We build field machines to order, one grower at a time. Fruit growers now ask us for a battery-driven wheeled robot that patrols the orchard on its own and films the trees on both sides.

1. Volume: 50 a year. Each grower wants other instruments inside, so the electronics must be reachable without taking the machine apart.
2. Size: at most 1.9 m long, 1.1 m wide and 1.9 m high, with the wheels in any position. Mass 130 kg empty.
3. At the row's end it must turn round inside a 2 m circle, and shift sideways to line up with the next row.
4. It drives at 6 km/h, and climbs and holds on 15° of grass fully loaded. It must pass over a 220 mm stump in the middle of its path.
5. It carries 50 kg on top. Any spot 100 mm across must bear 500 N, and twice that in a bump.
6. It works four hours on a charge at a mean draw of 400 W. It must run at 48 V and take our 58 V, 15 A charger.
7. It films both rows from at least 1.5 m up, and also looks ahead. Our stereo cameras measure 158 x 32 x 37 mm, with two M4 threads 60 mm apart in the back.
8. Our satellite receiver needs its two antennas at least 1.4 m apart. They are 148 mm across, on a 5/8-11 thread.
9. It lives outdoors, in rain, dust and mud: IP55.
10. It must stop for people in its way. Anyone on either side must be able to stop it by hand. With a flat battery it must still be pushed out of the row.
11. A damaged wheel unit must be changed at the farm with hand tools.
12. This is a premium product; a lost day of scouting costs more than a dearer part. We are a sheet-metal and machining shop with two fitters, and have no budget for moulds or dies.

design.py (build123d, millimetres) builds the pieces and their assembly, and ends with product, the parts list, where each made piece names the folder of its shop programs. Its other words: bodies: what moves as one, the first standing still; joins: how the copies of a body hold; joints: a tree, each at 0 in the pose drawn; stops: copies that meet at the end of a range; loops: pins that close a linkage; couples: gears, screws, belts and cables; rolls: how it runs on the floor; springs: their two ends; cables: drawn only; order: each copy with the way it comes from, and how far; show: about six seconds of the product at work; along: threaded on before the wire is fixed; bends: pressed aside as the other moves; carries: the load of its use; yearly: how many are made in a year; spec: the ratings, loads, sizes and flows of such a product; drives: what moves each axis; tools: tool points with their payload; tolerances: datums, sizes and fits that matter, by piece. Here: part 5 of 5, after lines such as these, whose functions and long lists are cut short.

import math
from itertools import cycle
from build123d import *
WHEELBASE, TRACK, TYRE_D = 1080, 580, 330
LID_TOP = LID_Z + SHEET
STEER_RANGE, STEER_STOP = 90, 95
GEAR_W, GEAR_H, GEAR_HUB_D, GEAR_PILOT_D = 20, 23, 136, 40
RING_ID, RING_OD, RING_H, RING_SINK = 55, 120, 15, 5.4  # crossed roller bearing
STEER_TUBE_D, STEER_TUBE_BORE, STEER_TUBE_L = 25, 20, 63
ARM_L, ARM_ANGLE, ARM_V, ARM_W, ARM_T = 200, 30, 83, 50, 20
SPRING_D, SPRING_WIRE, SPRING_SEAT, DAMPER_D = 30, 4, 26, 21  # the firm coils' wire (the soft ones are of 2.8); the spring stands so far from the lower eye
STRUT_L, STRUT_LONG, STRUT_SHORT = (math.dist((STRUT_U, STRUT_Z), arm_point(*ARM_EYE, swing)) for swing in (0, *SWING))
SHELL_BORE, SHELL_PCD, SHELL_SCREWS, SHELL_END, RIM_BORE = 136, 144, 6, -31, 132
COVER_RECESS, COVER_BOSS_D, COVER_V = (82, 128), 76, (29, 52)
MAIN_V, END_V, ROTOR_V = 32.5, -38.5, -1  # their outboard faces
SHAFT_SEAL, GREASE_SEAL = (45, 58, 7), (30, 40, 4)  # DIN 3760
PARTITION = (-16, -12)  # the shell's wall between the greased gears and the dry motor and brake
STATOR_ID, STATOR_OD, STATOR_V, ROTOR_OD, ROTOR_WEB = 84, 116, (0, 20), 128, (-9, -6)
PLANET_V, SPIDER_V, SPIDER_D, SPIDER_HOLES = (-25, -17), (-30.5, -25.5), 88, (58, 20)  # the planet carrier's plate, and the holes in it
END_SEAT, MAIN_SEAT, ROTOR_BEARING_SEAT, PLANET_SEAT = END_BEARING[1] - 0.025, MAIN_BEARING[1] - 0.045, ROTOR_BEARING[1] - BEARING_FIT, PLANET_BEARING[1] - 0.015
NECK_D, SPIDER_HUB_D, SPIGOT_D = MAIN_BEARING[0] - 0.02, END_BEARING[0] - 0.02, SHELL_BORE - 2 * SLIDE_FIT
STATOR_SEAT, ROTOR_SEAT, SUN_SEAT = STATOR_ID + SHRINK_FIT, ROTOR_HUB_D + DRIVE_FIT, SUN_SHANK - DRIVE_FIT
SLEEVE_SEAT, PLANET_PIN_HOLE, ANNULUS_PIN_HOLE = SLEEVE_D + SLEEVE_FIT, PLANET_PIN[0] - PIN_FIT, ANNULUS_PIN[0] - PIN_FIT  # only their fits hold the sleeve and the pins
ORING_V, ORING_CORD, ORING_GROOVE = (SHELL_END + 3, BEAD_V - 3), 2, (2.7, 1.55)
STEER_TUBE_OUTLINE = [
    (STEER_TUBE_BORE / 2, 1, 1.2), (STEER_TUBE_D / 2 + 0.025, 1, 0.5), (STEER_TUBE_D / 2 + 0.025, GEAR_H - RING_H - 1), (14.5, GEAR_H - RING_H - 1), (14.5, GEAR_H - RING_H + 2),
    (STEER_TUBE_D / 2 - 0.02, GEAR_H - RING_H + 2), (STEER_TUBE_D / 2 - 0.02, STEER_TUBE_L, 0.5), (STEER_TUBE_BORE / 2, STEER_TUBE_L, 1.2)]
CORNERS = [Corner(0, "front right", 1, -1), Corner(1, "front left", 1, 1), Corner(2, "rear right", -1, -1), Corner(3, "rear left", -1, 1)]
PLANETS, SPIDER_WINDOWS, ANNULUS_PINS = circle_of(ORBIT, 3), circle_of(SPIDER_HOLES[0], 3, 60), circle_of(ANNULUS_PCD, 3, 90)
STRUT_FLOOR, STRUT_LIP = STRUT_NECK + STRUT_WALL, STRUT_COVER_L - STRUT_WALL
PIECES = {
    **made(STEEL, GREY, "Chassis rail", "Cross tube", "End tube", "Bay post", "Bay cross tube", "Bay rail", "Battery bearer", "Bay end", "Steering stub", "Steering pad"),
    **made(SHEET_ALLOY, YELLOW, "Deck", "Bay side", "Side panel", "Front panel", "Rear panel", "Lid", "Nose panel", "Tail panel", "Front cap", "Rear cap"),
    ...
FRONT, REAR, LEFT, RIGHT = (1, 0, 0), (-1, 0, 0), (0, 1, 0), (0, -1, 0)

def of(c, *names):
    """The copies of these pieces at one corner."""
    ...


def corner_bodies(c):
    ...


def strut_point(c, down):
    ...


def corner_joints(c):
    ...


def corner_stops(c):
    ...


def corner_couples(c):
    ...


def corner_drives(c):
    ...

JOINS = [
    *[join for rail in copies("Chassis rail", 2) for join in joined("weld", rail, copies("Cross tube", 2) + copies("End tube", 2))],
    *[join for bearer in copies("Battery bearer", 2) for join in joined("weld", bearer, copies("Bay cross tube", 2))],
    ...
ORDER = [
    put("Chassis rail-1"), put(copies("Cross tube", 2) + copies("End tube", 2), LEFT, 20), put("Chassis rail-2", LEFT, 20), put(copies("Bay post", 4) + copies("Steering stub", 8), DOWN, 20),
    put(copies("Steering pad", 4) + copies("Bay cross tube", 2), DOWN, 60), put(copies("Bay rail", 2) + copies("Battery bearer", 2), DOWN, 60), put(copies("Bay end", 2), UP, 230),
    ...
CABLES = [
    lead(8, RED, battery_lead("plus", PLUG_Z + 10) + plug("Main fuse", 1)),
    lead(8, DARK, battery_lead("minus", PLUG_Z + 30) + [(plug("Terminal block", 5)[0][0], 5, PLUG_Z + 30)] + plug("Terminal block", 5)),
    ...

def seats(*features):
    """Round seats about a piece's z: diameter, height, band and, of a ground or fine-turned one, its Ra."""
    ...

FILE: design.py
TOLERANCES = {
    "Hub shell": seats((SHELL_BORE, ORING_V[0], "H8"), (SHELL_BORE, ORING_V[1], "H8"), (GREASE_SEAL[1], sum(PARTITION) / 2, "H8")),
    "Hub cover": seats((MAIN_SEAT, MAIN_V + 6, "JS6"), (SHAFT_SEAL[1], COVER_V[1] - 3, "H8")),
    "Gear cover": seats((END_SEAT, END_V + 3, "JS6")),
    "Axle": seats((NECK_D, MAIN_V + 6, "js6"), (SHAFT_SEAL[0], COVER_V[1] - 3, "h9", 0.4)),
    "Rotor hub": seats((ROTOR_BEARING_SEAT, ROTOR_V + 6, "JS7"), (SUN_SEAT, ROTOR_V - 6, "JS7"), (ROTOR_SEAT, 0, "js7"), (GREASE_SEAL[0], sum(PARTITION) / 2, "h9", 0.4)),
    "Stator carrier": seats((STATOR_SEAT, sum(STATOR_V) / 2, "js7")),
    "Planet gear": seats((PLANET_SEAT, sum(PLANET_V) / 2, "JS6", 0.4)),
    "Planet carrier": {"general": "ISO 2768-mK", "features": [{"at": (x, y, sum(SPIDER_V) / 2), "size": "H6", "ra": 0.8} for x, y in PLANETS]},
    "Pivot sleeve": seats((SLEEVE_SEAT, ARM_V, "js6", 0.8)),
    "Steering gear": seats((RING_OD, GEAR_H - 6, "H7"), (STEER_TUBE_D, 3, "H7")),
    "Steering tube": seats((2 * STEER_TUBE_OUTLINE[1][0], 3, "js7"))}


def steer(angle):
    return {f"{c.name} steering": angle(c) for c in CORNERS}


SPIN = math.degrees(math.atan2(WHEELBASE, TRACK))
SHOW = [
    {"move": {"roll": 700}, "seconds": 1.5},  # down the row
    *[{"move": {"roll": roll, **{f"{c.name} suspension": 7 * (c.end == end) for c in CORNERS}}, "seconds": 0.5} for roll, end in ((900, 1), (1100, -1), (1300, 0))],  # over a root
    {"move": steer(lambda c: 25 * c.end), "seconds": 0.8},  # both axles steer into the headland turn
    {"move": steer(lambda c: SPIN * c.hand), "seconds": 0.8},  # to turn on the spot
    {"move": steer(lambda c: STEER_RANGE), "seconds": 1},  # sideways to the next row
    {"move": steer(lambda c: 0), "seconds": 0.8},
    {"move": {"roll": 0}, "seconds": 1.5}]

product = {
    "name": "Orchard patrol robot",
    "yearly": 50,
    "pieces": PIECES,
    "bodies": {"frame": ["Chassis rail-1"], **{name: members for c in CORNERS for name, members in corner_bodies(c).items()}},
    "joins": JOINS,
    "joints": [joint for c in CORNERS for joint in corner_joints(c)],
    "stops": [stop for c in CORNERS for stop in corner_stops(c)],
    "loops": [{"between": [f"{c.name} plunger", f"{c.name} arm"], "at": strut_point(c, STRUT_L), "axis": LEFT} for c in CORNERS],
    "couples": [couple for c in CORNERS for couple in corner_couples(c)],
    "springs": [{"copy": of(c, "Strut spring")[0], "from": [f"{c.name} strut", strut_point(c, STRUT_FLOOR)], "to": [f"{c.name} plunger", strut_point(c, STRUT_L - SPRING_SEAT)]}
                for c in CORNERS],
    "bends": [of(c, rubber, "Strut plunger") for c in CORNERS for rubber in ("Bump rubber", "Rebound rubber")],
    "drives": [drive for c in CORNERS for drive in corner_drives(c)],
    "rolls": {"along": FRONT, "wheels": [[f"{c.name} wheel", *of(c, "Tyre")] for c in CORNERS]},
    "tools": [{"on": "Lid-1", "at": (0, 0, LID_TOP), "payload_kg": 50}],
    "carries": [{"on": ["Lid-1"], "newtons": 500}],
    "tolerances": TOLERANCES,
    "cables": CABLES,
    "order": ORDER,
    "show": SHOW,
    # The laps of panels, sills, deck and equipment plate are bedded in a non-setting sealant, which is not drawn
    "spec": {"grams": 130000, "volts": 48, "watts": 400, "run_hours": 4, "ip": 55, "use": "outdoor vehicle"},
}
